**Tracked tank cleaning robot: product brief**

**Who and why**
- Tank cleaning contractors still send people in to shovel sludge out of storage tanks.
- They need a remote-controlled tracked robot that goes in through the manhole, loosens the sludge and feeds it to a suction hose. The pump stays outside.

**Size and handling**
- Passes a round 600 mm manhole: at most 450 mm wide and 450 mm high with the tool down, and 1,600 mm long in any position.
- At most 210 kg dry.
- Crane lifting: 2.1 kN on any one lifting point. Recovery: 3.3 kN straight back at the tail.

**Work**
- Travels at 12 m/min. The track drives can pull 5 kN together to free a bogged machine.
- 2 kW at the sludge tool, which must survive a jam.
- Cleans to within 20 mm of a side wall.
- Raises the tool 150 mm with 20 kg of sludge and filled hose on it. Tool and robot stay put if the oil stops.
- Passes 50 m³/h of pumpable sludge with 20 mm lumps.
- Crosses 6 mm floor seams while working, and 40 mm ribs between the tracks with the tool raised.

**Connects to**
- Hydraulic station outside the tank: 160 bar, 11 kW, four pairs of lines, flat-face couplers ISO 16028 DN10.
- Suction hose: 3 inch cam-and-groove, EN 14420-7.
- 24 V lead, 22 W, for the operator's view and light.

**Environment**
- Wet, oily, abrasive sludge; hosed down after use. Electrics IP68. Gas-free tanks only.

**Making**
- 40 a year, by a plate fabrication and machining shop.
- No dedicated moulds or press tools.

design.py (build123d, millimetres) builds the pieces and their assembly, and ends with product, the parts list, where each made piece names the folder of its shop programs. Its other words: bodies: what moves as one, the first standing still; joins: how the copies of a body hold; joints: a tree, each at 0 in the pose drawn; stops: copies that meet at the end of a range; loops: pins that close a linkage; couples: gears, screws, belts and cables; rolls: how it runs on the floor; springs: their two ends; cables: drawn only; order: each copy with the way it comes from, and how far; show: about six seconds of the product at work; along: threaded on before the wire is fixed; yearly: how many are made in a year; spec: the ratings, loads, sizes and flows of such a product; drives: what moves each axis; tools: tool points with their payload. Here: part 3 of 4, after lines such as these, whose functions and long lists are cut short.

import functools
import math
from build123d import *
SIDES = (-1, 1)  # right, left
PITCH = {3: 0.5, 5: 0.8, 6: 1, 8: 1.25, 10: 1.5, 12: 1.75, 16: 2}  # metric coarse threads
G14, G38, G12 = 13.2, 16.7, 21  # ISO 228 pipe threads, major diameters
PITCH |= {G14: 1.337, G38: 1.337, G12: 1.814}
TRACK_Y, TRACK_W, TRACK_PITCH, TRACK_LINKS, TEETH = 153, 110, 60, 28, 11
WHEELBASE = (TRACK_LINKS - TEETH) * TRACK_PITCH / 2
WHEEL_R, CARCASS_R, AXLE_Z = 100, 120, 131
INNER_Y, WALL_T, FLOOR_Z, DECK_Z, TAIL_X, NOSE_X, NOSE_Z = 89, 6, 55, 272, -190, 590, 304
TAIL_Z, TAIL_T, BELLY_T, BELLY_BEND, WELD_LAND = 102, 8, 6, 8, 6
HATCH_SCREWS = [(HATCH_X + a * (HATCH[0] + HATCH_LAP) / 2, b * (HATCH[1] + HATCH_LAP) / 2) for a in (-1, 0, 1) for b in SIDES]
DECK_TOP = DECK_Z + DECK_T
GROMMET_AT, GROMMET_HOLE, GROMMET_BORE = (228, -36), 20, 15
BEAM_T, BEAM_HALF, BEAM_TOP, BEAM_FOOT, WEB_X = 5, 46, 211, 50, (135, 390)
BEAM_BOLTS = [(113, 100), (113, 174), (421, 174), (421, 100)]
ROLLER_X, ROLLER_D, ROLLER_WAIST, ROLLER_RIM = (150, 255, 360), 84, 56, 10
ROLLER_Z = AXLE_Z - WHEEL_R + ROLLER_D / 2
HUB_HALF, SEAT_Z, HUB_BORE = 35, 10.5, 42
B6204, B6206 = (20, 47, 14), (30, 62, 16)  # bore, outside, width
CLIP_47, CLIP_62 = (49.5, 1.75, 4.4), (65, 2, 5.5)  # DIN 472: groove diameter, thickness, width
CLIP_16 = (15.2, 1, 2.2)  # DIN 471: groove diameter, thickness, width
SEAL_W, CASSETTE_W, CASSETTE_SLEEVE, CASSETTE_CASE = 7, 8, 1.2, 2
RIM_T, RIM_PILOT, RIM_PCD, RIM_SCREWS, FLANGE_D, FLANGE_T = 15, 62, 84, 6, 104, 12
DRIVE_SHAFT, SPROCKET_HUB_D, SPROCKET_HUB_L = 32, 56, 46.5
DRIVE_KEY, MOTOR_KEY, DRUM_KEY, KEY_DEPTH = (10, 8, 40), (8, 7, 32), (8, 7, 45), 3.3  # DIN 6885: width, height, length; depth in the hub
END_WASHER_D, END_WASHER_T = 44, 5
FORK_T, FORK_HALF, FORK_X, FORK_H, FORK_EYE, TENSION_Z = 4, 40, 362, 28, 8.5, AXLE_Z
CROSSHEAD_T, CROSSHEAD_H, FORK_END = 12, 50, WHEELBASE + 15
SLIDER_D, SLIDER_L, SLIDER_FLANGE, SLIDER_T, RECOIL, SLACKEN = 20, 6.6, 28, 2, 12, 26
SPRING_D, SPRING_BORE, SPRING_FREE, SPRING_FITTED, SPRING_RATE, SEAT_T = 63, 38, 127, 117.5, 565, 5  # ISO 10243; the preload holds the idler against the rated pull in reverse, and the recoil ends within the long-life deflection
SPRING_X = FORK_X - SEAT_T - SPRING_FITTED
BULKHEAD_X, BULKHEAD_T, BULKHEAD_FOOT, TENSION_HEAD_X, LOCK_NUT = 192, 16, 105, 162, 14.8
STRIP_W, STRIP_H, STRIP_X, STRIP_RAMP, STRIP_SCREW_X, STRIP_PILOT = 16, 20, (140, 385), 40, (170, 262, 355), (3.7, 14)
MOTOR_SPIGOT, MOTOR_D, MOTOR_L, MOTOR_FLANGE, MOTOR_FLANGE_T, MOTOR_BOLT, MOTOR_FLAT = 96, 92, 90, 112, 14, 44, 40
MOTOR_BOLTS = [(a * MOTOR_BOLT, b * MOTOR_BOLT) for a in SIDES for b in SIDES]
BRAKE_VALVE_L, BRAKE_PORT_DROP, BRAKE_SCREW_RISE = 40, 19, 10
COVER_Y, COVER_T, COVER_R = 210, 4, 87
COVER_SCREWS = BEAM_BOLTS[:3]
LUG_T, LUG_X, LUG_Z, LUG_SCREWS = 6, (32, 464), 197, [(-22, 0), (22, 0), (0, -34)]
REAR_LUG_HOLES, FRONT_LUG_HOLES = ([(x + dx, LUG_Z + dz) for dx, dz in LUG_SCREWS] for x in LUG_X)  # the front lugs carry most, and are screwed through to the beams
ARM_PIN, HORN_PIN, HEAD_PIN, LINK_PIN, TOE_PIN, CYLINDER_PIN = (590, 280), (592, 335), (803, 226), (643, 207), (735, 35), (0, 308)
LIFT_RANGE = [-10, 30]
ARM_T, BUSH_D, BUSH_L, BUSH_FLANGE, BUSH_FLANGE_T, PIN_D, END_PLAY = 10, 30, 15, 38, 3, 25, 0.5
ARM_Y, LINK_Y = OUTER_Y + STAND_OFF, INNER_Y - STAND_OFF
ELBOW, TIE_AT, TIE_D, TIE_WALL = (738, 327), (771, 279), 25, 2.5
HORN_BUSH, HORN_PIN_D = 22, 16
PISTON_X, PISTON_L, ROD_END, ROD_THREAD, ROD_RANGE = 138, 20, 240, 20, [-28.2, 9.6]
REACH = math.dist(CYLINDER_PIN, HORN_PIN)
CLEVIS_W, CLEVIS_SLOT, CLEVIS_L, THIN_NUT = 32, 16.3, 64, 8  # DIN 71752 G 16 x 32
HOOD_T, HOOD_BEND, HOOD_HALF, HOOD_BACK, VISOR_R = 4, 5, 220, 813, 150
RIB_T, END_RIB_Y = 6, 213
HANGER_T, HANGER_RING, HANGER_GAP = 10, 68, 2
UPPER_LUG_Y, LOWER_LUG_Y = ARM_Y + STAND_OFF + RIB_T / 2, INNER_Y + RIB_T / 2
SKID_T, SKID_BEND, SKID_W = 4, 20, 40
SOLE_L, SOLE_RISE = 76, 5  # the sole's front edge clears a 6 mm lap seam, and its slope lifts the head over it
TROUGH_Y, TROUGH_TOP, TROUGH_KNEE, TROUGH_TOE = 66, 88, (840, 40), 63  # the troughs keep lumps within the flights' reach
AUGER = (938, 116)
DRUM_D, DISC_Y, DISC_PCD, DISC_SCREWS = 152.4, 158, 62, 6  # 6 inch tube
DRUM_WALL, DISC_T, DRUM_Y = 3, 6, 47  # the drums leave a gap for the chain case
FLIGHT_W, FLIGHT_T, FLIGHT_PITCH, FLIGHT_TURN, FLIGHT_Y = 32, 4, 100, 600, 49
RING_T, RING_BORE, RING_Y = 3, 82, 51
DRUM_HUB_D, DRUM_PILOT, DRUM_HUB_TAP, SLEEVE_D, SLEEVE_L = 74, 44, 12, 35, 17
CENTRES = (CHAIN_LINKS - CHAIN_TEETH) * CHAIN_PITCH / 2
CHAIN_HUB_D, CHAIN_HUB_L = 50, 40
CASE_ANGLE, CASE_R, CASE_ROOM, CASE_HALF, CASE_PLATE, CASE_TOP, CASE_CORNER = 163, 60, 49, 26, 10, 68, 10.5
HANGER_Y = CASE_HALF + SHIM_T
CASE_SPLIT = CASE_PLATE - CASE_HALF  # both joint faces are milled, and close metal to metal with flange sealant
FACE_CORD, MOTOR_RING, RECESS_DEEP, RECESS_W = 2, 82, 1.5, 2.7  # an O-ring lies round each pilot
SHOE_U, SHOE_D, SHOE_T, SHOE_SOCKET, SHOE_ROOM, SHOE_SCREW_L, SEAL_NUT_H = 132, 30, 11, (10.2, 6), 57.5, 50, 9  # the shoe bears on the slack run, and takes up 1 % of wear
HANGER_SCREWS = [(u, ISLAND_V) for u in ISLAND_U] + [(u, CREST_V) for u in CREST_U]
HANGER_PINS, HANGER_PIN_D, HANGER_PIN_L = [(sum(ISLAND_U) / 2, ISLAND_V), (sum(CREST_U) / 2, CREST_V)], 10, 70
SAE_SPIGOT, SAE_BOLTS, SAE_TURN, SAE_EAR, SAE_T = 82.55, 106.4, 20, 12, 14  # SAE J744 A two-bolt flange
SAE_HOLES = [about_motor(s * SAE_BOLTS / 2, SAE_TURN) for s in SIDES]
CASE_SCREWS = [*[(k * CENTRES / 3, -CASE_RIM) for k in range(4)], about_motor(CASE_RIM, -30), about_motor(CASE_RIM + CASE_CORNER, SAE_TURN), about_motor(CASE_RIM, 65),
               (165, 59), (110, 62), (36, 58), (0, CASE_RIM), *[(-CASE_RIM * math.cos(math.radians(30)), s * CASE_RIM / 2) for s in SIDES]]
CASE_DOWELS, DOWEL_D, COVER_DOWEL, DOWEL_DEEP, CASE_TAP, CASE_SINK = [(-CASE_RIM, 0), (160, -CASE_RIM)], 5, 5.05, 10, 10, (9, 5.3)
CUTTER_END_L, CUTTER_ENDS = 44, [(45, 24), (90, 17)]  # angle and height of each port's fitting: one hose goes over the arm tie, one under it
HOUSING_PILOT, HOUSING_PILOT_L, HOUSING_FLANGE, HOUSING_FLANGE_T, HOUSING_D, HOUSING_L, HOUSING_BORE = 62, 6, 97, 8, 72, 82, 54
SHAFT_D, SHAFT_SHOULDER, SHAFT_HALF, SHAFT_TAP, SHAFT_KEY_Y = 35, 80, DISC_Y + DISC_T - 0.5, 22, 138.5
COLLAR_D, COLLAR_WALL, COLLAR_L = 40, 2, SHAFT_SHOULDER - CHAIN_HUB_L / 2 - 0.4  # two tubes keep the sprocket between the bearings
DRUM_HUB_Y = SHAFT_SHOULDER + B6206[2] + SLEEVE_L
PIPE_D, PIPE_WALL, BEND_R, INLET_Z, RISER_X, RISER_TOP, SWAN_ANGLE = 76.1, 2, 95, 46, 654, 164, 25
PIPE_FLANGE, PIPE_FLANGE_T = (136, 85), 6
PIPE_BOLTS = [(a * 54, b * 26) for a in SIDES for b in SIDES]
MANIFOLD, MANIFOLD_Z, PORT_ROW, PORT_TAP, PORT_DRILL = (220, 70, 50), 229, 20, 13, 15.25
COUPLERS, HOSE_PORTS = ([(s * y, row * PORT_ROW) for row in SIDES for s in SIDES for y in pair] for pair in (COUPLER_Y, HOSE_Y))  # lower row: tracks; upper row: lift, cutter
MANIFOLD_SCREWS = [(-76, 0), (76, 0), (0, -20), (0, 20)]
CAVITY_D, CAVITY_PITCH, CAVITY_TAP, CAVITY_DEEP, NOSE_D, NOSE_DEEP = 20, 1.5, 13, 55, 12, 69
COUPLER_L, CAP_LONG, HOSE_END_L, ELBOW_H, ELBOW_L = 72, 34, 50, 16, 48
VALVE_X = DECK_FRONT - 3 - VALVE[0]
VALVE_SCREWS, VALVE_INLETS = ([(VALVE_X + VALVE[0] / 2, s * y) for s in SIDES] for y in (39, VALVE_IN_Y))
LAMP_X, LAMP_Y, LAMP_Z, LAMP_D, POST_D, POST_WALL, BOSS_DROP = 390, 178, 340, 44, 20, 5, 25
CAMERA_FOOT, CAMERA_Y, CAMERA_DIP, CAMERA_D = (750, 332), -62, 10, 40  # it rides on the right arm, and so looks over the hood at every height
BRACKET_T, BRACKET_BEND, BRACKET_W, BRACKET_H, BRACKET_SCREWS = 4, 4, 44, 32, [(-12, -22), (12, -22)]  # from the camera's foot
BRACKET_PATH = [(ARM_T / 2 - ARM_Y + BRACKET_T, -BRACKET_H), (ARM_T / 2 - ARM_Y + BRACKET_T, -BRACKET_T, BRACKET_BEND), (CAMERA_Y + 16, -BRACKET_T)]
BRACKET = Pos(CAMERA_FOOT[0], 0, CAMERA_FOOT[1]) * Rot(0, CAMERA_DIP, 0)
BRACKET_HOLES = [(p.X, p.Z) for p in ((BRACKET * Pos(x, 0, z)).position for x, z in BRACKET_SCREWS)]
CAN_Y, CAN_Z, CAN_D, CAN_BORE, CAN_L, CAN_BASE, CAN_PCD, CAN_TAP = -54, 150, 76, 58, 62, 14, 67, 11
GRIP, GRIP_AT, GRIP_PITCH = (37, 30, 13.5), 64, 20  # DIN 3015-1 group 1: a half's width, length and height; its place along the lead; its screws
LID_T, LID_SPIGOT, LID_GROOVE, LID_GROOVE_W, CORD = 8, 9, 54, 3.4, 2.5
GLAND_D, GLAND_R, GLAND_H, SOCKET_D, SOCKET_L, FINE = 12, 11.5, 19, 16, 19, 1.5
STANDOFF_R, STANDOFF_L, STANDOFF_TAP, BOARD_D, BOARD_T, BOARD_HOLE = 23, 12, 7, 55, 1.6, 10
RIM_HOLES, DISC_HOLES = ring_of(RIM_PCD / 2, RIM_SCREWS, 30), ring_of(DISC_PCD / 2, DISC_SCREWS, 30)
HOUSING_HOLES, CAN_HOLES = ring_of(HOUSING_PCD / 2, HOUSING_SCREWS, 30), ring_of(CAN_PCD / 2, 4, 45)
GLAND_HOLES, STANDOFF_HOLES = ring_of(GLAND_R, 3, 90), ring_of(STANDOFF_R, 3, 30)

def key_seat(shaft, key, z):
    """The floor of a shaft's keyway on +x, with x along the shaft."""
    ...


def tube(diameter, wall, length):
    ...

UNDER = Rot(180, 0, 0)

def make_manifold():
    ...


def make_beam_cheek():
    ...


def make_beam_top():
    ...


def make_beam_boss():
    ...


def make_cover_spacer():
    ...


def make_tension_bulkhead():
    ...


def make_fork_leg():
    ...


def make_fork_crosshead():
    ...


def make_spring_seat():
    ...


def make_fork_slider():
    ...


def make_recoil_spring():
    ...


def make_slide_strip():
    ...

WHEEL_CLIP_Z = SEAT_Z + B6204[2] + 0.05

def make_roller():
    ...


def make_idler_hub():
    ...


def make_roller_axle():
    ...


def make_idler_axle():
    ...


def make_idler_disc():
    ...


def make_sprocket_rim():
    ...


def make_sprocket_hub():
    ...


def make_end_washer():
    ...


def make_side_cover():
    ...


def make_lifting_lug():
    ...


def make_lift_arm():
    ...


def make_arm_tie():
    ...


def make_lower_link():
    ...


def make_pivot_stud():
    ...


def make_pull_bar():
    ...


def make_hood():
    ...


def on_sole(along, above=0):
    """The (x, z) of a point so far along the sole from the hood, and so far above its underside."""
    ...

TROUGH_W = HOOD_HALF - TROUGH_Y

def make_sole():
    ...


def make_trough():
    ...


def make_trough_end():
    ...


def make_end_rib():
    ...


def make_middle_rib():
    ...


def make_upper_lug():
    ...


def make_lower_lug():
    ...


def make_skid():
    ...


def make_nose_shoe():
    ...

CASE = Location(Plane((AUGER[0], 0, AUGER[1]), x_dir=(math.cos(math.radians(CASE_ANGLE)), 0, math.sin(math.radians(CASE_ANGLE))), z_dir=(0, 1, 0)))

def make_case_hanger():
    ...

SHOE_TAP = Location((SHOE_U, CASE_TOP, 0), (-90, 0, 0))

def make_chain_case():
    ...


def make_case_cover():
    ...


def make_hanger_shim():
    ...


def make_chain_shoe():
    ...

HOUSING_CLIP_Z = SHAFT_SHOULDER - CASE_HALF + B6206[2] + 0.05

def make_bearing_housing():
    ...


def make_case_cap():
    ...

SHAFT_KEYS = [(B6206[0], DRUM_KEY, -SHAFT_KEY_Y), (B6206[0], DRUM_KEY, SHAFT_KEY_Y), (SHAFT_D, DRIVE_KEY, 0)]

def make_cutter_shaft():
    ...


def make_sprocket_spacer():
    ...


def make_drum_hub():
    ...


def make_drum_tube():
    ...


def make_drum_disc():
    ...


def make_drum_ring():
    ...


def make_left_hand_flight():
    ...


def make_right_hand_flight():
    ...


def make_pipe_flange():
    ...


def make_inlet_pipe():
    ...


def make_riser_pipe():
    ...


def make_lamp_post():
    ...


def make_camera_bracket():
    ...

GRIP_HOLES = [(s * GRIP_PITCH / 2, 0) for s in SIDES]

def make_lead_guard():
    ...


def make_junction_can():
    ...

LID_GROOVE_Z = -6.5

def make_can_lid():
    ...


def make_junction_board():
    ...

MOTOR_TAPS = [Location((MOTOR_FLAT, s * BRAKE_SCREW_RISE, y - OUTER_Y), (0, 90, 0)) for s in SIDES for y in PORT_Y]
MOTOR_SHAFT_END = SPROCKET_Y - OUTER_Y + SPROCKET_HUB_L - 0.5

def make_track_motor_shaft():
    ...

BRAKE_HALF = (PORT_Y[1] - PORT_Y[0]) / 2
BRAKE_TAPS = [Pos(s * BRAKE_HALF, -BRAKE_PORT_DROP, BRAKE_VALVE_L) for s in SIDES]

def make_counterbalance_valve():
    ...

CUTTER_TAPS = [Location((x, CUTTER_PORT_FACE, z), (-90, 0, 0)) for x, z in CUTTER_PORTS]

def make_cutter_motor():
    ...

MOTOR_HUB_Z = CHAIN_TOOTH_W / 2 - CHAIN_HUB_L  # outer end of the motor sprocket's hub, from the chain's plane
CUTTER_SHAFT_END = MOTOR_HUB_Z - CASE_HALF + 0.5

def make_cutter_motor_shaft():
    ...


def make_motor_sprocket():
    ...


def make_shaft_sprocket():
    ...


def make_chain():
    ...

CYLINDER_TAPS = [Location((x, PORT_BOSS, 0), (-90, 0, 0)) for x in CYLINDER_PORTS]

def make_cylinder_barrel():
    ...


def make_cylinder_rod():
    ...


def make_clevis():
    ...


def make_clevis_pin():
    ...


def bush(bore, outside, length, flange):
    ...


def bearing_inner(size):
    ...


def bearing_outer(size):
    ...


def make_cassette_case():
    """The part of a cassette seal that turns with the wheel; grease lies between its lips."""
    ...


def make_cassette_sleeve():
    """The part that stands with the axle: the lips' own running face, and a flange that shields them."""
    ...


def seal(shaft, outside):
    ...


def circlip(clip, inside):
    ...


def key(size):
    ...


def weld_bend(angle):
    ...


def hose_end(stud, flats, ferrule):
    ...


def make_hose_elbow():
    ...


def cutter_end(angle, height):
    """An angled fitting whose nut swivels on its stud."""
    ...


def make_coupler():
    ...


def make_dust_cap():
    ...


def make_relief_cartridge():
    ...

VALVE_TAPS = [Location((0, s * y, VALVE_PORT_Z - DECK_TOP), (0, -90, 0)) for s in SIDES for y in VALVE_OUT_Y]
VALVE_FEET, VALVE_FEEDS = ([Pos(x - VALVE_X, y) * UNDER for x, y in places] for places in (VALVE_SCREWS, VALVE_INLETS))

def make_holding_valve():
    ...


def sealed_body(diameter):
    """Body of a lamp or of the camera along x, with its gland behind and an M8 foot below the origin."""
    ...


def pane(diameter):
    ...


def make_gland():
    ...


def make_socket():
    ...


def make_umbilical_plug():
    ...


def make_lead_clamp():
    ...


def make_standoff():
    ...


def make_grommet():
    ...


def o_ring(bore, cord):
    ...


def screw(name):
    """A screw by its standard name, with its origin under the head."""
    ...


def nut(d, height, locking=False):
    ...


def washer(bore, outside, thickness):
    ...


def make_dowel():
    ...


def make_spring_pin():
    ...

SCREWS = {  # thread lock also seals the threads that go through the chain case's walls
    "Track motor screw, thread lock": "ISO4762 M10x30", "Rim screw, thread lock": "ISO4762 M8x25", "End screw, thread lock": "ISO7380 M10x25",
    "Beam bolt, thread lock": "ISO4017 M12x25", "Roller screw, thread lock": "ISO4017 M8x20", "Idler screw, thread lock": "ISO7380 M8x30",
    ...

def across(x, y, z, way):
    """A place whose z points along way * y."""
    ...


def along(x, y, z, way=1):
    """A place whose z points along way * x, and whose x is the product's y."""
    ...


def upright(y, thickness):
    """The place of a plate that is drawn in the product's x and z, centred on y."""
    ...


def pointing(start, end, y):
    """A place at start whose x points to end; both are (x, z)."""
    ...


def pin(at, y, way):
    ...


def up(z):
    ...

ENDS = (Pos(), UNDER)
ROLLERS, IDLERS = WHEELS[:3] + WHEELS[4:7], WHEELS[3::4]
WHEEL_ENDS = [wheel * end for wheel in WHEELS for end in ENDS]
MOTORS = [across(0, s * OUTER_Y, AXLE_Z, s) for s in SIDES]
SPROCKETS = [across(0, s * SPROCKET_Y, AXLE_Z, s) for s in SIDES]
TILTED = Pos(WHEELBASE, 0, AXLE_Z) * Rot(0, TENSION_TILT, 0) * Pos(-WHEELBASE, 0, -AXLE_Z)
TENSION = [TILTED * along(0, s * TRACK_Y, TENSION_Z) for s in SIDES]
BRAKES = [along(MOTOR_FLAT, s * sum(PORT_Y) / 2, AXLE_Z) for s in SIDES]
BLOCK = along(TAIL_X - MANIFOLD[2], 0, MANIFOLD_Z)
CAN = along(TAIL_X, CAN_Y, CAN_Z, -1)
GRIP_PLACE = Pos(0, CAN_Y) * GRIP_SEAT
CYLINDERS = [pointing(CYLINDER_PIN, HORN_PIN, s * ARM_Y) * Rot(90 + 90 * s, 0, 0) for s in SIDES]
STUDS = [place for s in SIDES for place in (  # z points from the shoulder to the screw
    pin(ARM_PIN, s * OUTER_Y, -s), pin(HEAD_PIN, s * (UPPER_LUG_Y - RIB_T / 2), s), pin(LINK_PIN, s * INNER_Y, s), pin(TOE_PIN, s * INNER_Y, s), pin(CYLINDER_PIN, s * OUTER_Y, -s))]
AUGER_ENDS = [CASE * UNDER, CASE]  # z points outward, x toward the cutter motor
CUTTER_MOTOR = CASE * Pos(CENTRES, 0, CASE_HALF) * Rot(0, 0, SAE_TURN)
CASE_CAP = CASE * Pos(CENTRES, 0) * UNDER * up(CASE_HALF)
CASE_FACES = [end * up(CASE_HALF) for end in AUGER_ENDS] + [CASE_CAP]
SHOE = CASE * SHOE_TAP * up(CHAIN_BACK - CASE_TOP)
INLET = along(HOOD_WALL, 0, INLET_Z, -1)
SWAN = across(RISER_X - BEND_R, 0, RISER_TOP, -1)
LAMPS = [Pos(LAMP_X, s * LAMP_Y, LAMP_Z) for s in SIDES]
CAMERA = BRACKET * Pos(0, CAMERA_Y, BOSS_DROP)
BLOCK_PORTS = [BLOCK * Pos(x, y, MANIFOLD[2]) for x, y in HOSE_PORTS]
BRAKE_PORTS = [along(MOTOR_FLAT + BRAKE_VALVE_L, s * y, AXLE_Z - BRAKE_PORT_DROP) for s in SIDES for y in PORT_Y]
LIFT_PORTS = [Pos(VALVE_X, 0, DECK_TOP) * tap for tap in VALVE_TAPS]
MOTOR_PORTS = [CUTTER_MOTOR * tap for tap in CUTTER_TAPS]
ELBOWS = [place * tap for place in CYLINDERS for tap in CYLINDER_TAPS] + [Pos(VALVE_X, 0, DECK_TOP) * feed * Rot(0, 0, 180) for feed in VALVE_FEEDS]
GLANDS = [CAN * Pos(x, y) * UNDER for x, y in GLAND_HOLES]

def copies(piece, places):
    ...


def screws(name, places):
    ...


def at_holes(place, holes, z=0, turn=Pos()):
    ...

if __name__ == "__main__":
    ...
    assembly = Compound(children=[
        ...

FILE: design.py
        *copies(make_track_motor_shaft(), MOTORS),  # Track motor shaft
        *screws("Track motor screw, thread lock", [p for m in MOTORS for p in at_holes(m, MOTOR_BOLTS, MOTOR_FLANGE_T)]),  # Track motor screw, thread lock
        *copies(nut(10, 8.4), [p for m in MOTORS for p in at_holes(m, MOTOR_BOLTS, -WALL_T, UNDER)]),  # Track motor nut
        *copies(key(DRIVE_KEY), [p * key_seat(DRIVE_SHAFT, DRIVE_KEY, SPROCKET_HUB_L / 2).location for p in SPROCKETS]),  # Sprocket key
        *copies(make_sprocket_hub(), SPROCKETS),  # Sprocket hub
        *copies(make_sprocket_rim(), [across(0, s * TRACK_Y + RIM_T / 2, AXLE_Z, -1) for s in SIDES]),  # Sprocket rim
        *screws("Rim screw, thread lock", [p for hub in SPROCKETS + [i * up(-RIM_T / 2) for i in IDLERS] for p in at_holes(hub, RIM_HOLES, 0, UNDER)]),  # Rim screw, thread lock
        *copies(make_end_washer(), [p * up(SPROCKET_HUB_L) for p in SPROCKETS] + [p * up(DISC_Y + DISC_T) for p in AUGER_ENDS]),  # End washer
        *screws("End screw, thread lock", [p * up(SPROCKET_HUB_L + END_WASHER_T) for p in SPROCKETS] + [p * up(DISC_Y + DISC_T + END_WASHER_T) for p in AUGER_ENDS]),  # End screw, thread lock

        *copies(make_beam_cheek(), [upright(s * (TRACK_Y - way * (BEAM_HALF - BEAM_T / 2)), BEAM_T) for s in SIDES for way in SIDES]),  # Beam cheek
        *copies(make_beam_top(), [Pos(0, s * TRACK_Y, BEAM_TOP - BEAM_T) for s in SIDES]),  # Beam top
        *copies(make_beam_boss(), [pin(p, s * (TRACK_Y - BEAM_HALF), -s) for s in SIDES for p in BEAM_BOLTS]),  # Beam boss
        *copies(make_cover_spacer(), [pin(p, s * (TRACK_Y + BEAM_HALF), s) for s in SIDES for p in COVER_SCREWS + FRONT_LUG_HOLES]),  # Cover spacer
        *copies(washer(13, 24, 2.5), [pin(p, s * INNER_Y, -s) for s in SIDES for p in BEAM_BOLTS]),  # Beam washer
        *screws("Beam bolt, thread lock", [pin(p, s * (INNER_Y - 2.5), -s) for s in SIDES for p in BEAM_BOLTS]),  # Beam bolt, thread lock
        *copies(make_tension_bulkhead(), [TILTED * along(BULKHEAD_X, s * TRACK_Y, 0) for s in SIDES]),  # Tension bulkhead
        *screws("Tension screw", [t * up(TENSION_HEAD_X) * UNDER for t in TENSION]),  # Tension screw
        *copies(nut(16, LOCK_NUT), [t * up(BULKHEAD_X - LOCK_NUT) for t in TENSION]),  # Tension lock nut
        *copies(nut(16, THIN_NUT), [t * up(SPRING_X - SEAT_T + k * THIN_NUT) for t in TENSION for k in (0, 1)]),  # Tension nut
        *copies(make_spring_seat(), [t * end for t in TENSION for end in (up(SPRING_X), up(SPRING_X + SPRING_FITTED) * UNDER)]),  # Spring seat
        *copies(make_recoil_spring(), [t * up(SPRING_X) for t in TENSION]),  # Recoil spring
        *copies(nut(16, THIN_NUT), [t * up(FORK_X + CROSSHEAD_T + k * THIN_NUT) for t in TENSION for k in (0, 1)]),  # Preload nut
        *copies(make_fork_crosshead(), [t * up(FORK_X) for t in TENSION]),  # Fork crosshead
        *copies(make_fork_leg(), [TILTED * upright(s * (TRACK_Y - way * (FORK_HALF - FORK_T / 2)), FORK_T) for s in SIDES for way in SIDES]),  # Fork leg
        *copies(make_fork_slider(), [i * end * up(FORK_HALF + SLIDER_L) * UNDER for i in IDLERS for end in ENDS]),  # Fork slider
        *screws("Idler screw, thread lock", [i * end * up(FORK_HALF + SLIDER_L + SLIDER_T) for i in IDLERS for end in ENDS]),  # Idler screw, thread lock
        *copies(make_idler_axle(), IDLERS),  # Idler axle
        *copies(make_idler_hub(), IDLERS),  # Idler hub
        *copies(make_idler_disc(), [i * up(-RIM_T / 2) for i in IDLERS]),  # Idler disc
        *copies(make_roller(), ROLLERS),  # Roller
        *copies(make_roller_axle(), ROLLERS),  # Roller axle
        *copies(washer(8.4, 24, 2), [r * end * up(BEAM_HALF) for r in ROLLERS for end in ENDS]),  # Roller washer
        *screws("Roller screw, thread lock", [r * end * up(BEAM_HALF + 2) for r in ROLLERS for end in ENDS]),  # Roller screw, thread lock
        *copies(bearing_inner(B6204), [end * up(SEAT_Z) for end in WHEEL_ENDS]),  # Wheel bearing inner
        *copies(bearing_outer(B6204), [end * up(SEAT_Z) for end in WHEEL_ENDS]),  # Wheel bearing outer
        *copies(circlip(CLIP_47, True), [end * up(WHEEL_CLIP_Z + 0.05) for end in WHEEL_ENDS]),  # Wheel circlip
        *copies(make_cassette_case(), [end * up(HUB_HALF - 0.3 - CASSETTE_W) for end in WHEEL_ENDS]),  # Wheel seal
        *copies(make_cassette_sleeve(), [end * up(HUB_HALF - 0.3 - CASSETTE_W) for end in WHEEL_ENDS]),  # Wheel seal sleeve
        *copies(make_slide_strip(), [Pos(0, s * TRACK_Y, BEAM_TOP) for s in SIDES]),  # Slide strip
        *screws("Strip screw", [Pos(x, s * TRACK_Y, BEAM_TOP - BEAM_T) * UNDER for s in SIDES for x in STRIP_SCREW_X]),  # Strip screw
        *copies(make_side_cover(), [upright(s * (COVER_Y + COVER_T / 2), COVER_T) for s in SIDES]),  # Side cover
        *screws("Cover screw, thread lock", [pin(p, s * (COVER_Y + COVER_T), s) for s in SIDES for p in COVER_SCREWS]),  # Cover screw, thread lock

        *copies(make_lifting_lug(), [upright(s * (COVER_Y + COVER_T + LUG_T / 2), LUG_T) * Pos(x, LUG_Z) for s in SIDES for x in LUG_X]),  # Lifting lug
        *screws("Lug screw, thread lock", [pin(p, s * (COVER_Y + COVER_T + LUG_T), s) for s in SIDES for p in REAR_LUG_HOLES + FRONT_LUG_HOLES]),  # Lug screw, thread lock
        *copies(nut(8, 6.8, True), [pin(p, s * COVER_Y, -s) for s in SIDES for p in REAR_LUG_HOLES]),  # Lug nut

        *copies(make_lift_arm(), [upright(s * ARM_Y, ARM_T) for s in SIDES]),  # Lift arm
        pin(TIE_AT, ARM_T / 2 - ARM_Y, 1) * make_arm_tie(),  # Arm tie-1
        *copies(make_lower_link(), [pointing(LINK_PIN, TOE_PIN, 0) * upright(s * LINK_Y, ARM_T) for s in SIDES]),  # Lower link
        *copies(make_pivot_stud(), STUDS),  # Pivot stud
        *copies(washer(10.5, 30, 2.5), [stud * up(WALL_T) for stud in STUDS]),  # Pivot washer
        *screws("Pivot screw, thread lock", [stud * up(WALL_T + 2.5) for stud in STUDS]),  # Pivot screw, thread lock
        *copies(bush(PIN_D, BUSH_D, BUSH_L, BUSH_FLANGE), [stud * up(-END_PLAY - BUSH_FLANGE_T) for stud in STUDS]),  # Pivot bush
        *copies(bush(HORN_PIN_D, HORN_BUSH, 16, 28), [pin(HORN_PIN, s * (ARM_Y + ARM_T / 2), s) for s in SIDES]),  # Horn bush
        *copies(make_cylinder_barrel(), CYLINDERS),  # Lift cylinder
        *copies(make_cylinder_rod(), CYLINDERS),  # Lift cylinder rod
        *copies(make_pull_bar(), [c * along(ROD_END, 0, 0) for c in CYLINDERS]),  # Pull bar
        *copies(nut(16, THIN_NUT), [c * along(REACH - CLEVIS_L - THIN_NUT, 0, 0) for c in CYLINDERS]),  # Clevis nut
        *copies(make_clevis(), [c * Pos(REACH, 0) for c in CYLINDERS]),  # Clevis
        *copies(make_clevis_pin(), [pin(HORN_PIN, s * (ARM_Y + CLEVIS_W / 2), s) for s in SIDES]),  # Clevis pin
        *copies(circlip(CLIP_16, False), [pin(HORN_PIN, s * (ARM_Y - CLEVIS_W / 2 - 0.35), -s) for s in SIDES]),  # Clevis circlip

        Pos() * make_hood(),  # Hood-1
        *copies(make_end_rib(), [upright(s * END_RIB_Y, RIB_T) for s in SIDES]),  # End rib
        upright(0, RIB_T) * make_middle_rib(),  # Middle rib-1
        *copies(make_upper_lug(), [upright(s * UPPER_LUG_Y, RIB_T) for s in SIDES]),  # Upper lug
        *copies(make_lower_lug(), [upright(s * LOWER_LUG_Y, RIB_T) for s in SIDES]),  # Lower lug
        *copies(make_skid(), [Pos(0, s * (HOOD_HALF - SKID_W / 2)) for s in SIDES]),  # Skid
        pointing(on_sole(0), on_sole(SOLE_L), 0) * make_sole(),  # Sole-1
        *copies(make_trough(), [Pos(0, s * (TROUGH_Y + TROUGH_W / 2)) for s in SIDES]),  # Trough
        *copies(make_trough_end(), [upright(s * y, HOOD_T) for s in SIDES for y in (TROUGH_Y + HOOD_T / 2, HOOD_HALF - HOOD_T / 2)]),  # Trough end
        *copies(make_case_hanger(), [upright(s * (HANGER_Y + HANGER_T / 2), HANGER_T) for s in SIDES]),  # Case hanger
        *copies(make_hanger_shim(), [CASE * up(z) for z in (-HANGER_Y, CASE_HALF)]),  # Hanger shim
        Pos() * make_nose_shoe(),  # Nose shoe-1
        *screws("Hanger screw, thread lock", [p for s, turn in zip(SIDES, ENDS[::-1]) for p in at_holes(CASE, HANGER_SCREWS, s * (HANGER_Y + HANGER_T), turn)]),  # Hanger screw, thread lock
        *copies(make_spring_pin(), at_holes(CASE, HANGER_PINS, -HANGER_PIN_L / 2)),  # Hanger pin
        CASE * make_chain_case(),  # Chain case-1
        CASE * up(-CASE_HALF) * make_case_cover(),  # Case cover-1
        *copies(make_dowel(), at_holes(CASE, CASE_DOWELS, CASE_SPLIT + DOWEL_DEEP - 0.5, UNDER)),  # Case dowel
        *screws("Case screw", at_holes(CASE, CASE_SCREWS, CASE_SINK[1] - CASE_HALF, UNDER)),  # Case screw
        CASE_CAP * make_case_cap(),  # Case cap-1
        CUTTER_MOTOR * make_cutter_motor(),  # Cutter motor-1
        CASE * Pos(CENTRES, 0, CASE_HALF) * Rot(0, 0, 180) * make_cutter_motor_shaft(),  # Cutter motor shaft-1
        *screws("Cutter motor screw, thread lock", at_holes(CASE, SAE_HOLES, CASE_HALF + SAE_T)),  # Cutter motor screw, thread lock
        CASE * Pos(CENTRES, 0) * Rot(0, 0, 180) * make_motor_sprocket(),  # Motor sprocket-1
        CASE * Pos(CENTRES, 0, MOTOR_HUB_Z) * UNDER * washer(8.4, 30, 3),  # Sprocket washer-1
        CASE * Pos(CENTRES, 0, MOTOR_HUB_Z - 3) * UNDER * screw(SCREWS["Sprocket screw, thread lock"]),  # Sprocket screw, thread lock-1
        CASE * make_shaft_sprocket(),  # Shaft sprocket-1
        CASE * make_chain(),  # Chain-1
        SHOE * make_chain_shoe(),  # Chain shoe-1
        SHOE * up(SHOE_T - SHOE_SOCKET[1] + SHOE_SCREW_L) * screw(SCREWS["Shoe screw"]),  # Shoe screw-1
        CASE * SHOE_TAP * nut(10, SEAL_NUT_H),  # Shoe nut-1
        CASE * make_cutter_shaft(),  # Cutter shaft-1
        *copies(key(DRUM_KEY), [CASE * key_seat(*seat).location for seat in SHAFT_KEYS[:2]]),  # Drum key
        CASE * key_seat(*SHAFT_KEYS[2]).location * key(DRIVE_KEY),  # Cutter key-1
        CASE * Pos(CENTRES, 0) * Rot(0, 0, 180) * key_seat(25, MOTOR_KEY, MOTOR_HUB_Z + CHAIN_HUB_L / 2 + 0.5).location * key(MOTOR_KEY),  # Motor key-1
        *copies(make_sprocket_spacer(), [end * up(SHAFT_SHOULDER - COLLAR_L) for end in AUGER_ENDS]),  # Sprocket spacer
        *copies(make_bearing_housing(), CASE_FACES[:2]),  # Bearing housing
        *copies(o_ring(HOUSING_PILOT, FACE_CORD), [face * up(-RECESS_DEEP / 2) for face in CASE_FACES]),  # Flange O-ring
        CUTTER_MOTOR * up(-RECESS_DEEP / 2) * o_ring(MOTOR_RING, FACE_CORD),  # Motor O-ring-1
        *screws("Housing screw, thread lock", [p for face in CASE_FACES for p in at_holes(face, HOUSING_HOLES, HOUSING_FLANGE_T)]),  # Housing screw, thread lock
        *copies(bearing_inner(B6206), [end * up(SHAFT_SHOULDER) for end in AUGER_ENDS]),  # Cutter bearing inner
        *copies(bearing_outer(B6206), [end * up(SHAFT_SHOULDER) for end in AUGER_ENDS]),  # Cutter bearing outer
        *copies(circlip(CLIP_62, True), [end * up(CASE_HALF + HOUSING_CLIP_Z + 0.05) for end in AUGER_ENDS]),  # Cutter circlip
        *copies(tube(SLEEVE_D, (SLEEVE_D - B6206[0]) / 2, SLEEVE_L), [end * up(DRUM_HUB_Y - SLEEVE_L) for end in AUGER_ENDS]),  # Seal sleeve
        *copies(seal(SLEEVE_D, B6206[1]), [end * up(CASE_HALF + HOUSING_L - 0.3 - SEAL_W) for end in AUGER_ENDS]),  # Cutter seal
        *copies(make_drum_hub(), [end * up(DRUM_HUB_Y) for end in AUGER_ENDS]),  # Drum hub
        *copies(make_drum_tube(), [end * up(DRUM_Y) for end in AUGER_ENDS]),  # Drum tube
        *copies(make_drum_disc(), [end * up(DISC_Y) * Rot(0, 0, 180) for end in AUGER_ENDS]),  # Drum disc
        *copies(make_drum_ring(), [end * up(RING_Y) for end in AUGER_ENDS]),  # Drum ring
        *screws("Drum screw, thread lock", [p for end in AUGER_ENDS for p in at_holes(end, DISC_HOLES, DISC_Y + DISC_T)]),  # Drum screw, thread lock
        pin(AUGER, -FLIGHT_Y, -1) * Rot(0, 0, FLIGHT_TURN - 90) * make_left_hand_flight(),  # Left hand flight-1
        pin(AUGER, FLIGHT_Y, 1) * Rot(0, 0, 90 - FLIGHT_TURN) * make_right_hand_flight(),  # Right hand flight-1
        INLET * up(HOOD_T) * make_pipe_flange(),  # Pipe flange-1
        *screws("Flange screw", at_holes(INLET, PIPE_BOLTS, 0, UNDER)),  # Flange screw
        *copies(nut(8, 6.8, True), at_holes(INLET, PIPE_BOLTS, HOOD_T + PIPE_FLANGE_T)),  # Flange nut
        INLET * make_inlet_pipe(),  # Inlet pipe-1
        across(RISER_X + BEND_R, 0, INLET_Z + BEND_R, -1) * Rot(0, 0, 180) * weld_bend(90),  # Lower bend-1
        Pos(RISER_X, 0, INLET_Z + BEND_R) * make_riser_pipe(),  # Riser pipe-1
        SWAN * weld_bend(SWAN_ANGLE),  # Upper bend-1

        BLOCK * make_manifold(),  # Manifold-1
        *screws("Manifold screw", at_holes(BLOCK, MANIFOLD_SCREWS, 0, UNDER)),  # Manifold screw
        *copies(make_coupler(), at_holes(BLOCK, COUPLERS, 0, UNDER)),  # Quick coupler
        *copies(make_dust_cap(), at_holes(BLOCK, COUPLERS, 24 - COUPLER_L, UNDER)),  # Dust cap
        *copies(make_relief_cartridge(), [BLOCK * Location((s * MANIFOLD[0] / 2, row * PORT_ROW, MANIFOLD[2] / 2), (0, s * 90, 0)) for s in SIDES for row in SIDES]),  # Relief cartridge
        *copies(make_counterbalance_valve(), BRAKES),  # Counterbalance valve
        *screws("Valve screw", [b * Pos(s * BRAKE_HALF, BRAKE_SCREW_RISE, BRAKE_VALVE_L) for b in BRAKES for s in SIDES]),  # Valve screw
        Pos(VALVE_X, 0, DECK_TOP) * make_holding_valve(),  # Holding valve-1
        *copies(hose_end(G38, 22, 21), BLOCK_PORTS[:4] + BLOCK_PORTS[6:] + BRAKE_PORTS),  # Motor hose end
        *copies(hose_end(G38, 22, 17), BLOCK_PORTS[4:6] + LIFT_PORTS),  # Lift hose end
        MOTOR_PORTS[0] * cutter_end(*CUTTER_ENDS[0]),  # Cutter hose end-1
        MOTOR_PORTS[1] * cutter_end(*CUTTER_ENDS[1]),  # Cutter hose elbow-1
        *copies(make_hose_elbow(), ELBOWS),  # Hose elbow

        CAN * make_junction_can(),  # Junction can-1
        CAN * up(CAN_L) * make_can_lid(),  # Can lid-1
        CAN * up(CAN_L + LID_GROOVE_Z + LID_GROOVE_W / 2) * o_ring(LID_GROOVE, CORD),  # Lid O-ring-1
        *screws("Can screw", at_holes(CAN, CAN_HOLES, -TAIL_T, UNDER) + at_holes(CAN, CAN_HOLES, CAN_L + LID_T)),  # Can screw
        *copies(make_gland(), GLANDS),  # Cable gland
        *copies(make_standoff(), at_holes(CAN, STANDOFF_HOLES, CAN_BASE)),  # Standoff
        CAN * up(CAN_BASE + STANDOFF_L) * make_junction_board(),  # Junction board-1
        *screws("Board screw", at_holes(CAN, STANDOFF_HOLES, CAN_BASE + STANDOFF_L + BOARD_T)),  # Board screw
        CAN * up(CAN_L + LID_T) * make_socket(),  # Umbilical socket-1
        CAN * up(CAN_L + LID_T) * make_umbilical_plug(),  # Umbilical plug-1
        Pos(0, CAN_Y) * make_lead_guard(),  # Lead guard-1
        *copies(make_lead_clamp(), [GRIP_PLACE, GRIP_PLACE * up(2 * GRIP[2]) * UNDER]),  # Lead clamp
        *screws("Clamp screw", at_holes(GRIP_PLACE, GRIP_HOLES, 2 * GRIP[2])),  # Clamp screw
        Pos(*GROMMET_AT, DECK_Z) * make_grommet(),  # Deck grommet-1
        *copies(make_lamp_post(), [Pos(LAMP_X, s * LAMP_Y, DECK_TOP) for s in SIDES]),  # Lamp post
        *copies(sealed_body(LAMP_D), LAMPS),  # Lamp
        *copies(pane(LAMP_D), LAMPS),  # Lamp lens
        *screws("Lamp screw", [Pos(LAMP_X, s * LAMP_Y, DECK_Z) * UNDER for s in SIDES]),  # Lamp screw
        BRACKET * make_camera_bracket(),  # Camera bracket-1
        *screws("Bracket screw", [pin(p, BRACKET_PATH[0][0], 1) for p in BRACKET_HOLES]),  # Bracket screw
        CAMERA * sealed_body(CAMERA_D),  # Camera-1
        CAMERA * pane(CAMERA_D),  # Camera window-1
        *screws("Foot screw", [Pos(x, y, DECK_Z) * UNDER for x, y in VALVE_SCREWS] + [CAMERA * up(-BOSS_DROP - BRACKET_T) * UNDER]),  # Foot screw
    ])


# ---------------------------------------------------------------- product

STAINLESS, STEEL_LOOK, ORANGE = "stainless steel 304", "stainless steel", "#f28c0f plastic"
HANDS = (("right", -1, 1), ("left", 1, 2))  # name, side, copy
X, Y, Z = Vector(1, 0, 0), Vector(0, 1, 0), Vector(0, 0, 1)


def xyz(*point):
    return [round(v, 4) + 0 for v in Vector(*point)]


def axis_of(place):
    return (place * up(1)).position - place.position


def named(name, *numbers):
    return [f"{name}-{n}" for n in numbers]


def lot(name, size, number=1):
    """The copies of the number-th set of that size."""
    return named(name, *range((number - 1) * size + 1, number * size + 1))


def made(name, material=STAINLESS, finish=STEEL_LOOK, **more):
    return {name: {"folder": name.lower().replace(" ", "_"), "material": material, "finish": finish, **more}}


def bought(name, what, grams=None, material=STAINLESS, finish=STEEL_LOOK, **more):
    return {name: {"bought": what, "material": material, "finish": finish, **({"grams": grams} if grams else {}), **more}}


def thread(d, depth, place=Pos(), outside=False, pitch=None):
    """A thread down -z from a place."""
    return {"male": outside, "d": d, "pitch": pitch or PITCH[d], "from": xyz(place.position), "to": xyz((place * up(-depth)).position)}


def male(d, depth, pitch=None):
    return thread(d, depth, outside=True, pitch=pitch)


PLAIN = ["Side wall", "Belly", "Hatch", "Tail plate", "Deck rail", "Deck", "Valve deck", "Right fender", "Left fender", "Guard rail", "Pipe saddle", "Deck pipe", "Hose tail", "Manifold", "End washer",
         "Beam cheek", "Beam top", "Beam boss", "Cover spacer", "Tension bulkhead", "Fork crosshead", "Fork leg", "Spring seat", "Idler axle", "Idler hub", "Idler disc", "Roller", "Roller axle",
         "Side cover", "Lift arm", "Arm tie", "Lower link", "Pivot stud", "Pull bar", "Hood", "End rib", "Middle rib", "Upper lug", "Lower lug", "Skid", "Case hanger",
         "Sole", "Trough", "Trough end", "Nose shoe", "Sprocket spacer",
         "Chain case", "Case cover", "Case cap", "Bearing housing", "Drum tube", "Drum disc", "Drum ring", "Left hand flight",
         "Right hand flight", "Pipe flange", "Inlet pipe", "Riser pipe", "Lamp post", "Camera bracket", "Lead guard"]
STANDARD = {**SCREWS, "Eye nut, thread lock": "ISO4032 M12", "Track motor nut": "ISO4032 M10", "Beam washer": "ISO7089 M12", "Tension lock nut": "ISO4032 M16", "Tension nut": "ISO4035 M16", "Preload nut": "ISO4035 M16",
            "Clevis nut": "ISO4035 M16", "Flange nut": "ISO7040 M8", "Lug nut": "ISO7040 M8", "Earth washer": "ISO7089 M8"}
TRACK_MOTOR = "hydraulic orbital wheel motor 200 cm3, 160 bar, 430 N m, 32 mm keyed shaft"
CUTTER_UNIT = "hydraulic orbital motor 125 cm3, 160 bar, 260 N m, SAE A flange, 25 mm keyed shaft"
LIFT_UNIT = "stainless hydraulic cylinder 25/16 x 38, rear eye for a 30 mm bush, 180 bar"
CASSETTE = "cassette mud seal 20 x 47 x 8, NBR, grease-packed, with its own stainless running sleeve"
LAMP_UNIT, CAMERA_UNIT = "underwater LED lamp 24 V 9 W IP68", "underwater camera 12 V 2 W IP68, balanced video"
BLACK_PAINT, BLACK_ANODISED = dict(material="cast iron", finish="black paint"), dict(material="aluminium 6061-T6", finish="black anodised")
NBR, BRONZE, STEEL = dict(material="rubber NBR", finish="black rubber"), dict(material="phosphor bronze", finish="bronze"), dict(material="steel C45", finish="steel")
CLIP = dict(material="stainless spring steel 301", flexible=True)
FOOT = [thread(8, 15, up(-BOSS_DROP) * UNDER)]

pieces = {name: {"bought": what, "material": STAINLESS, "finish": STEEL_LOOK} for name, what in STANDARD.items()}
for entry in (
    *map(made, PLAIN),
    *[made(name, "stainless steel 420") for name in ("Sprocket rim", "Sprocket hub", "Cutter shaft", "Drum hub")],  # all hardened and tempered: teeth and keys would crush 304
    *[bought(f"Wheel bearing {ring}", "BEARING 6204", material="stainless steel 420") for ring in ("inner", "outer")],
    *[bought(f"Cutter bearing {ring}", "stainless ball bearing 6206, 30 x 62 x 16", grams, "stainless steel 420") for ring, grams in (("inner", 65), ("outer", 135))],
    made("Slide strip", "HDPE", "white plastic"), made("Fork slider", **BRONZE), made("Lifting lug"),
    made("Chain shoe", **BRONZE), made("Junction can", **BLACK_ANODISED), made("Can lid", **BLACK_ANODISED), made("Junction board", "FR4", "green plastic"), made("Hanger shim"),
    bought("Track", "oil-resistant rubber track 110 x 60 x 28, steel cords", 7000, **NBR),
    bought("Track motor", TRACK_MOTOR, 6600, **BLACK_PAINT, threads=[thread(8, 14, place) for place in MOTOR_TAPS]),
    bought("Track motor shaft", TRACK_MOTOR, 760, **STEEL, threads=[thread(10, 24, up(MOTOR_SHAFT_END))]),
    bought("Cutter motor", CUTTER_UNIT, 6700, **BLACK_PAINT, threads=[thread(G12, 15, place) for place in CUTTER_TAPS]),
    bought("Cutter motor shaft", CUTTER_UNIT, 450, **STEEL, threads=[thread(8, 20, up(CUTTER_SHAFT_END) * UNDER)]),
    bought("Lift cylinder", LIFT_UNIT, 1170, threads=[thread(G14, 12, place) for place in CYLINDER_TAPS]),
    bought("Lift cylinder rod", LIFT_UNIT, 225, finish="chrome", threads=[thread(12, ROD_THREAD, along(ROD_END + ROD_THREAD, 0, 0), True)]),
    bought("Counterbalance valve", "stainless flange-mounted double counterbalance valve G3/8, 210 bar", 1100, threads=[thread(G38, PORT_TAP, place) for place in BRAKE_TAPS]),
    bought("Holding valve", "lift valve block: counterbalance valve 120 bar, pilot 10:1, on the rod sides and relief 15 bar on the cap sides; twin outlets G3/8, inlets G1/4", 1050, **BLACK_ANODISED,
           threads=[thread(*size, place) for size, places in (((G38, PORT_TAP), VALVE_TAPS), ((G14, 12), VALVE_FEEDS), ((8, 15), VALVE_FEET)) for place in places]),
    bought("Relief cartridge", "bidirectional relief cartridge valve M20 x 1.5 with its seals, set to 160 bar", 120, threads=[male(CAVITY_D, 11, CAVITY_PITCH)]),
    bought("Quick coupler", "flat-face quick coupler nipple ISO 16028 DN10, G3/8, 250 bar", 170, finish="blackened steel", threads=[male(G38, 11)]),
    bought("Dust cap", "dust cap for an ISO 16028 DN10 nipple", 12, "TPE", "#c8202c plastic"),
    bought("Motor hose end", "crimped hydraulic hose fitting DN10, G3/8, 330 bar", 120, threads=[male(G38, 11)]),
    bought("Lift hose end", "crimped hydraulic hose fitting DN6, G3/8, 400 bar", 90, threads=[male(G38, 11)]),
    bought("Cutter hose end", "crimped hydraulic hose fitting DN10, 45 degrees, on a G1/2 stud, 330 bar", 160, threads=[male(G12, 11)]),
    bought("Cutter hose elbow", "crimped hydraulic hose elbow DN10, compact, on a G1/2 stud, 330 bar", 160, threads=[male(G12, 11)]),
    bought("Hose elbow", "crimped hydraulic hose elbow DN6, G1/4, 400 bar", 110, threads=[male(G14, 11)]),
    bought("Suction coupling", "cam-and-groove adapter EN 14420-7 3 inch, butt-weld end", 900),
    bought("Suction hose cuff", "end of the 76 mm antistatic polyurethane suction hose, bend radius 150", 70, "TPU", ORANGE),
    bought("Hose clamp", "heavy-duty bolt hose clamp 80-85", 120),
    bought("Lower bend", "butt-weld bend EN 10253-4 90 degrees 76.1 x 2", 550), bought("Upper bend", "butt-weld bend EN 10253-4 76.1 x 2, supplied cut to 25 degrees", 155),
    bought("Towing eye", "forged stainless towing eye, M12 shank", 180, threads=[male(12, 20.5)]),
    bought("Sprocket key", "parallel key DIN6885 A 10 x 8 x 40", 24, **STEEL), bought("Cutter key", "parallel key DIN6885 A 10 x 8 x 40", 24, **STEEL),
    bought("Motor key", "parallel key DIN6885 A 8 x 7 x 32", 13, **STEEL), bought("Drum key", "parallel key DIN6885 A 8 x 7 x 45", 19, **STEEL),
    bought("Recoil spring", f"die spring ISO 10243 yellow, {SPRING_D} x {SPRING_BORE}, free length {SPRING_FREE}, {SPRING_RATE} N/mm", 1260, "spring steel", "yellow paint"),
    bought("Roller washer", "large washer ISO7093 M8, 24 x 2", 6),
    bought("Pivot washer", "large washer ISO7093 M10, 30 x 2.5", 12), bought("Sprocket washer", "heavy washer 8.4 x 30 x 3", 15),
    bought("Wheel circlip", "bore circlip DIN 472 47 x 1.75", 8, **CLIP), bought("Cutter circlip", "bore circlip DIN 472 62 x 2", 12, **CLIP),
    bought("Clevis circlip", "shaft circlip DIN 471 16 x 1", 1, **CLIP),
    bought("Wheel seal", CASSETTE, 18, **NBR), bought("Wheel seal sleeve", CASSETTE, 14),
    bought("Cutter seal", "rotary shaft seal 35 x 62 x 7, type AS, NBR, stainless spring", 21, **NBR),  # its sprung lip faces the sludge
    bought("Seal sleeve", "hardened inner ring IR 30 x 35 x 17", 34, "stainless steel 420"),
    bought("Pivot bush", "flanged bronze bush with graphite plugs 25 x 30 x 15, flange 38 x 3", 38, **BRONZE), bought("Horn bush", "flanged bronze bush with graphite plugs 16 x 22 x 16, flange 28 x 3", 31, **BRONZE),
    bought("Clevis", "clevis DIN 71752 G 16 x 32, M16", 290, threads=[thread(16, CLEVIS_L / 2, along(-CLEVIS_L, 0, 0, -1))]),
    bought("Clevis pin", "clevis pin 16 x 36 with a circlip groove", 65),
    bought("Motor sprocket", "sprocket 60-1, 12 teeth, bore 25, keyway 8", 640, **STEEL), bought("Shaft sprocket", "sprocket 60-1, 12 teeth, bore 35, keyway 10", 490, **STEEL),
    bought("Chain", "roller chain ISO 606 60-1, 32 pitches, 8.8 kN allowable, 44 kN breaking", 930, **STEEL),
    bought("Shoe nut", "sealing lock nut M10 with a polyamide ring", 12, threads=[thread(10, SEAL_NUT_H, up(SEAL_NUT_H))]), bought("Hanger pin", "slotted spring pin ISO 8752 10 x 70", 26, "stainless spring steel 301"),
    bought("Flange O-ring", "ORING 62x2", **NBR), bought("Motor O-ring", "ORING 82x2", **NBR), bought("Case dowel", "grooved pin ISO 8745 5 x 18", 3),
    bought("Lid O-ring", "ORING 54x2.5", **NBR), bought("Deck grommet", "open NBR cable grommet, groove 20 x 4, bore 15", 2, **NBR, flexible=True),
    bought("Cable gland", "stainless cable gland M12 x 1.5, IP68, for 3 to 6.5 mm", 16, threads=[male(GLAND_D, 6, FINE)]),
    bought("Standoff", "brass board pillar M3 x 12, male and female", 3, "brass C360", "brass", threads=[male(3, 6), thread(3, 7, up(STANDOFF_L))]),
    bought("Umbilical socket", "24 V DC power inlet socket, M12 A, 4 pins, 4 A, IP68", 25, threads=[male(SOCKET_D, 15, FINE), thread(12, 9, up(4), pitch=1)]),
    bought("Umbilical plug", "24 V DC supply lead with an angled M12 A plug, 4 pins, IP68", 30, "PA6", "black plastic",
           threads=[thread(12, 8, up(4), True, 1)]),
    bought("Lead clamp", "half of a ribbed cable clamp DIN 3015-1 group 1, for 7 mm", 8, "PA6", "black plastic"),
    bought("Lamp", LAMP_UNIT, 260, **BLACK_ANODISED, threads=FOOT), bought("Lamp lens", LAMP_UNIT, 10, "glass", "clear"),
    bought("Camera", CAMERA_UNIT, 380, threads=FOOT), bought("Camera window", CAMERA_UNIT, 8, "glass", "clear"),
):
    pieces |= entry

bodies, joins, joints, stops, loops, couples, springs, order = {"frame": ["Side wall-1"]}, [], [], [], [], [], [], []


def join(how, first, *others):
    joins.extend([first, other, how] for other in others)


def joint(name, on, at, copies, axis=Y, kind="hinge", **more):
    bodies[name] = copies
    joints.append({"name": name, "type": kind, "on": on, "moves": name, "at": xyz(*at), "axis": xyz(axis), **more})


def put(copies, way=None, travel=60, **more):
    return {"put": [copies] if isinstance(copies, str) else copies, **({"from": xyz(way), "travel": travel} if way is not None else {}), **more}


def lowered(copies, *moves):
    """A step for what is let down into the open frame and then moved home."""
    return put(copies, path=[xyz(move) for move in (*moves, 260 * Z)])


def group(name, *steps):
    return {"group": name, "steps": list(steps)}


def stud_set(number):
    return [f"Pivot {part}-{number}" for part in ("stud", "washer", "screw, thread lock")]


def stud_steps(number, way):
    stud, under, bolt = stud_set(number)
    inboard = STUDS[number - 1].position.Y * way.Y > 0
    return [put(stud, way, 24), put(under, -way, 24), lowered(bolt, -27 * way) if inboard else put(bolt, -way, 27)]


def wheel_parts(number):
    return [copy for name in ("Wheel bearing outer", "Wheel circlip", "Wheel seal") for copy in lot(name, 2, number)]


def wheel_steps(number, hub, axle, outward):
    """Closes a wheel from both ends."""
    steps = [put(axle, outward, 100)]
    for k, way in ((2 * number - 1, outward), (2 * number, -outward)):
        join("press", hub, f"Wheel bearing outer-{k}", f"Wheel seal-{k}")
        join("press", axle, f"Wheel bearing inner-{k}", f"Wheel seal sleeve-{k}")
        steps += [put([f"Wheel bearing inner-{k}", f"Wheel bearing outer-{k}"], way), put(f"Wheel circlip-{k}", way), put([f"Wheel seal-{k}", f"Wheel seal sleeve-{k}"], way)]
    return steps


# Centre frame and what stands on its tail
for n in (1, 2):
    join("weld", f"Side wall-{n}", "Belly-1", "Tail plate-1", f"Deck rail-{n}")
    join("weld", f"Side wall-{n}", *lot("Track motor nut", 4, n))  # tacked after the seams, so that a motor comes off from outside
join("weld", "Tail plate-1", "Belly-1", "Lead guard-1")
for n in range(1, len(COUPLERS) + 1):
    join("press", f"Quick coupler-{n}", f"Dust cap-{n}")
order += [
    group("centre frame", put("Side wall-1"), put("Belly-1", Y), put("Tail plate-1", Y), put("Side wall-2", Y), put(lot("Deck rail", 2), Z), put("Lead guard-1", -X)),
    put("@centre frame"), *[lowered(lot("Track motor nut", 4, n), -50 * s * Y) for _, s, n in HANDS],
    put("Towing eye-1", -X), lowered("Eye nut, thread lock-1", 20 * X, -20 * Y), put("Earth washer-1", -X), put("Earth screw-1", -X),
    group("can lid", put("Can lid-1"), put("Lid O-ring-1", X, 20), put("Umbilical socket-1", -X)),
    group("junction can", put("Junction can-1"), put(lot("Cable gland", 3), X), put(lot("Standoff", 3), -X, 80), put("Junction board-1", -X, 80),
          put(lot("Board screw", 3), -X, 80), put("@can lid", -X), put(lot("Can screw", 4, 2), -X)),
    put("@junction can", -X), lowered(lot("Can screw", 4), 40 * X, 20 * Y),
    group("manifold", put("Manifold-1"), put(lot("Relief cartridge", 2), -Y), put(lot("Relief cartridge", 2, 2), Y),
          put(lot("Motor hose end", 6) + lot("Lift hose end", 2), X)),
    put("@manifold", -X, 100), put(lot("Manifold screw", 4), -X, 80), put(lot("Quick coupler", 8), -X), put(lot("Dust cap", 8), -X),
    put("Lead clamp-1", axis_of(GRIP_PLACE), 20), put("Umbilical plug-1", -X, 20), put("Lead clamp-2", axis_of(GRIP_PLACE), 20), put(lot("Clamp screw", 2), axis_of(GRIP_PLACE), 40)]

# Track units
for hand, s, n in HANDS:
    out, y, track, (outer_cheek, inner_cheek) = s * Y, s * TRACK_Y, f"Track-{n}", lot("Beam cheek", 2, n)
    sprocket, fork, idler = f"{hand} sprocket", f"{hand} fork", f"{hand} idler"
    tensioner = TENSION[n - 1]
    ahead = axis_of(tensioner)
    joint(sprocket, "frame", (0, y, AXLE_Z),
          [*(f"{name}-{n}" for name in ("Track motor shaft", "Sprocket key", "Sprocket hub", "Sprocket rim", "End washer", "End screw, thread lock")), *lot("Rim screw, thread lock", 6, n)])
    joint(fork, "frame", (WHEELBASE, y, AXLE_Z), [f"Fork crosshead-{n}", *lot("Fork leg", 2, n), f"Idler axle-{n}", f"Spring seat-{2 * n}", *lot("Fork slider", 2, n), *lot("Idler screw, thread lock", 2, n),
                                                  *lot("Wheel bearing inner", 2, 4 * n), *lot("Wheel seal sleeve", 2, 4 * n)], ahead, "slide", range=[-RECOIL, 0])
    joint(idler, fork, (WHEELBASE, y, AXLE_Z), [f"Idler hub-{n}", f"Idler disc-{n}", *lot("Rim screw, thread lock", 6, n + 2), *wheel_parts(4 * n)])
    stops += [{"joint": fork, "at": 0, "between": [f"Fork crosshead-{n}", f"Preload nut-{2 * n - 1}"]}, {"joint": fork, "at": -RECOIL, "between": lot("Spring seat", 2, n)[::-1]}]
    springs.append({"copy": f"Recoil spring-{n}", "from": ["frame", xyz((tensioner * up(SPRING_X)).position)], "to": [fork, xyz((tensioner * up(SPRING_X + SPRING_FITTED)).position)]})
    couples.append({"follows": idler, "drive": sprocket, "between": [f"Idler disc-{n}", f"Sprocket rim-{n}"], "belt": track})
    join("weld", f"Fork crosshead-{n}", *lot("Fork leg", 2, n))
    join("weld", inner_cheek, f"Beam top-{n}", f"Tension bulkhead-{n}", *lot("Beam boss", 4, n))
    join("weld", outer_cheek, f"Beam top-{n}", f"Tension bulkhead-{n}", *lot("Cover spacer", 6, n))
    for k, x in enumerate(ROLLER_X, 1):
        roller, number = 3 * (n - 1) + k, 4 * (n - 1) + k
        joint(f"{hand} roller {k}", "frame", (x, y, ROLLER_Z), [f"Roller-{roller}", *wheel_parts(number)])
        couples.append({"follows": f"{hand} roller {k}", "drive": sprocket, "between": [f"Roller-{roller}", f"Sprocket rim-{n}"], "belt": track})
        order.append(group(f"{hand} roller {k}", put(f"Roller-{roller}"), *wheel_steps(number, f"Roller-{roller}", f"Roller axle-{roller}", out)))
    outer, inner = range(6 * n - 5, 6 * n, 2), range(6 * n - 4, 6 * n + 1, 2)
    order += [
        group(idler, put(f"Idler hub-{n}"), *wheel_steps(4 * n, f"Idler hub-{n}", f"Idler axle-{n}", out), put(f"Idler disc-{n}", -out), put(lot("Rim screw, thread lock", 6, n + 2), -out)),
        group(fork, put(f"Fork crosshead-{n}"), put(f"Fork leg-{2 * n - 1}", out), put(f"Fork leg-{2 * n}", -out)),
        group(f"{hand} tension screw", put(f"Tension screw-{n}"), put(f"Tension lock nut-{n}", ahead, 230)),
        group(f"{hand} beam", put(inner_cheek), put(f"Tension bulkhead-{n}", out), put(outer_cheek, out), put(f"Beam top-{n}", Z),
              put(lot("Beam boss", 4, n), -out), put(lot("Cover spacer", 6, n), out),
              put(f"Slide strip-{n}", Z), put(lot("Strip screw", 3, n), -Z, 180), put(f"@{hand} tension screw", -ahead, 300),
              *[put(copy, ahead, 340) for copy in (*lot("Tension nut", 2, n), f"Spring seat-{2 * n - 1}", f"Recoil spring-{n}", f"Spring seat-{2 * n}",
                                               f"@{fork}", *lot("Preload nut", 2, n))],  # each pair of nuts is jammed, and turns with the screw
              put(f"@{idler}", ahead, 160), put(f"Fork slider-{2 * n - 1}", out), put(f"Idler screw, thread lock-{2 * n - 1}", out), put(f"Fork slider-{2 * n}", -out), put(f"Idler screw, thread lock-{2 * n}", -out),
              *[put(f"@{hand} roller {k}", -Z, 80) for k in (1, 2, 3)],
              put(named("Roller washer", *outer), out), put(named("Roller screw, thread lock", *outer), out), put(named("Roller washer", *inner), -out), put(named("Roller screw, thread lock", *inner), -out)),
        put([f"Track motor-{n}", f"Track motor shaft-{n}"], out, 110), put(lot("Track motor screw, thread lock", 4, n), out), put(f"Sprocket key-{n}", X, 20),
        group(sprocket, put(f"Sprocket hub-{n}"), put(f"Sprocket rim-{n}", -out), put(lot("Rim screw, thread lock", 6, n), -out)),
        put(f"@{sprocket}", out), put(f"End washer-{n}", out), put(f"End screw, thread lock-{n}", out),
        put(f"@{hand} beam", path=[xyz(35 * X), xyz(150 * out)]), lowered(lot("Beam washer", 4, n), -50 * out), lowered(lot("Beam bolt, thread lock", 4, n), -66 * out),
        put(track, in_place="wound")]  # a closed loop, levered on with the tension screw backed off and the fender and cover away
for _, s, n in HANDS:
    order += [lowered(f"Counterbalance valve-{n}", 110 * X, -32 * s * Y), lowered(lot("Valve screw", 2, n), 60 * X, -22 * s * Y), lowered(lot("Motor hose end", 2, n + 3), 70 * X, -28 * s * Y)]
order += [put("Hatch-1", -Z, 30), put(lot("Hatch screw", len(HATCH_SCREWS)), -Z, 30)]

# Deck
join("weld", "Deck-1", *lot("Pipe saddle", 2))
join("weld", "Deck pipe-1", *lot("Pipe saddle", 2), "Suction coupling-1", "Hose tail-1")
order += [
    group("valve deck", put("Valve deck-1"), put("Deck grommet-1", Z, 20), put("Holding valve-1", Z), put(lot("Foot screw", 2), -Z), put(lot("Hose elbow", 2, 3), -Z),
          put(named("Lift hose end", 3, 4, 5, 6), -X, 30)),
    group("deck", put("Deck-1"), put(lot("Pipe saddle", 2), Z), put("Deck pipe-1", Z), put("Suction coupling-1", -X), put("Hose tail-1", X)),
    put("@valve deck", Z, 100), put("@deck", Z, 100), put(lot("Deck screw", 8), Z, 30)]
guard_steps = []  # they go on last, and come off first when a track is changed
for hand, s, n in HANDS:
    out, fender, rear_lug, front_lug = s * Y, f"{hand.title()} fender-1", *lot("Lifting lug", 2, n)
    join("weld", fender, f"Guard rail-{n}")
    guard_steps += [
        group(f"{hand} fender", put(fender), put(f"Guard rail-{n}", Z), put(f"Lamp post-{n}", Z), put([f"Lamp-{n}", f"Lamp lens-{n}"], Z), put(f"Lamp screw-{n}", -Z, 70)),
        put(f"@{hand} fender", out, 150), put(lot("Deck screw", 4, n + 2), Z, 30),
        group(f"{hand} cover", put(f"Side cover-{n}"), put(rear_lug, out), put(lot("Lug screw, thread lock", 3, 2 * n - 1), out), put(lot("Lug nut", 3, n), -out)),
        put(f"@{hand} cover", out), put(lot("Cover screw, thread lock", 3, n), out), put(front_lug, out), put(lot("Lug screw, thread lock", 3, 2 * n), out)]

# Lift and head
CASE_WAY = axis_of(CASE * along(0, 0, 0))
HOOD_PARTS = ["Middle rib-1", "Sole-1", *[c for name in ("Case hanger", "End rib", "Upper lug", "Lower lug", "Skid", "Trough") for c in lot(name, 2)], *lot("Trough end", 4)]
SUCTION_BEND = ["Pipe flange-1", "Inlet pipe-1", "Lower bend-1", "Riser pipe-1", "Upper bend-1", "Hose tail-2"]
FLIGHTS = ["Left hand flight-1", "Right hand flight-1"]
joint("lift", "frame", (ARM_PIN[0], 0, ARM_PIN[1]), [*lot("Lift arm", 2), "Arm tie-1", *named("Pivot bush", 1, 2, 6, 7), *lot("Horn bush", 2),
                                                     "Camera bracket-1", "Camera-1", "Camera window-1", "Foot screw-3", *lot("Bracket screw", 2)], -Y, range=LIFT_RANGE)
joint("head", "lift", (HEAD_PIN[0], 0, HEAD_PIN[1]), [
    "Hood-1", *HOOD_PARTS, "Nose shoe-1", *SUCTION_BEND, "Suction hose cuff-2", "Hose clamp-2", *lot("Flange screw", 4), *lot("Flange nut", 4), *[c for k in (2, 4, 7, 9) for c in stud_set(k)],
    "Chain case-1", "Case cover-1", "Case cap-1", "Chain-1", "Chain shoe-1", "Shoe screw-1", "Shoe nut-1", *lot("Hanger pin", 2), *lot("Hanger shim", 2),
    "Cutter motor-1", "Cutter hose end-1", "Cutter hose elbow-1", "Motor O-ring-1", *lot("Flange O-ring", 3), *lot("Case dowel", 2), *lot("Case screw", len(CASE_SCREWS)), *lot("Hanger screw, thread lock", 8),
    *lot("Housing screw, thread lock", 18), *[c for name in ("Cutter motor screw, thread lock", "Bearing housing", "Cutter bearing outer", "Cutter circlip", "Cutter seal") for c in lot(name, 2)]])
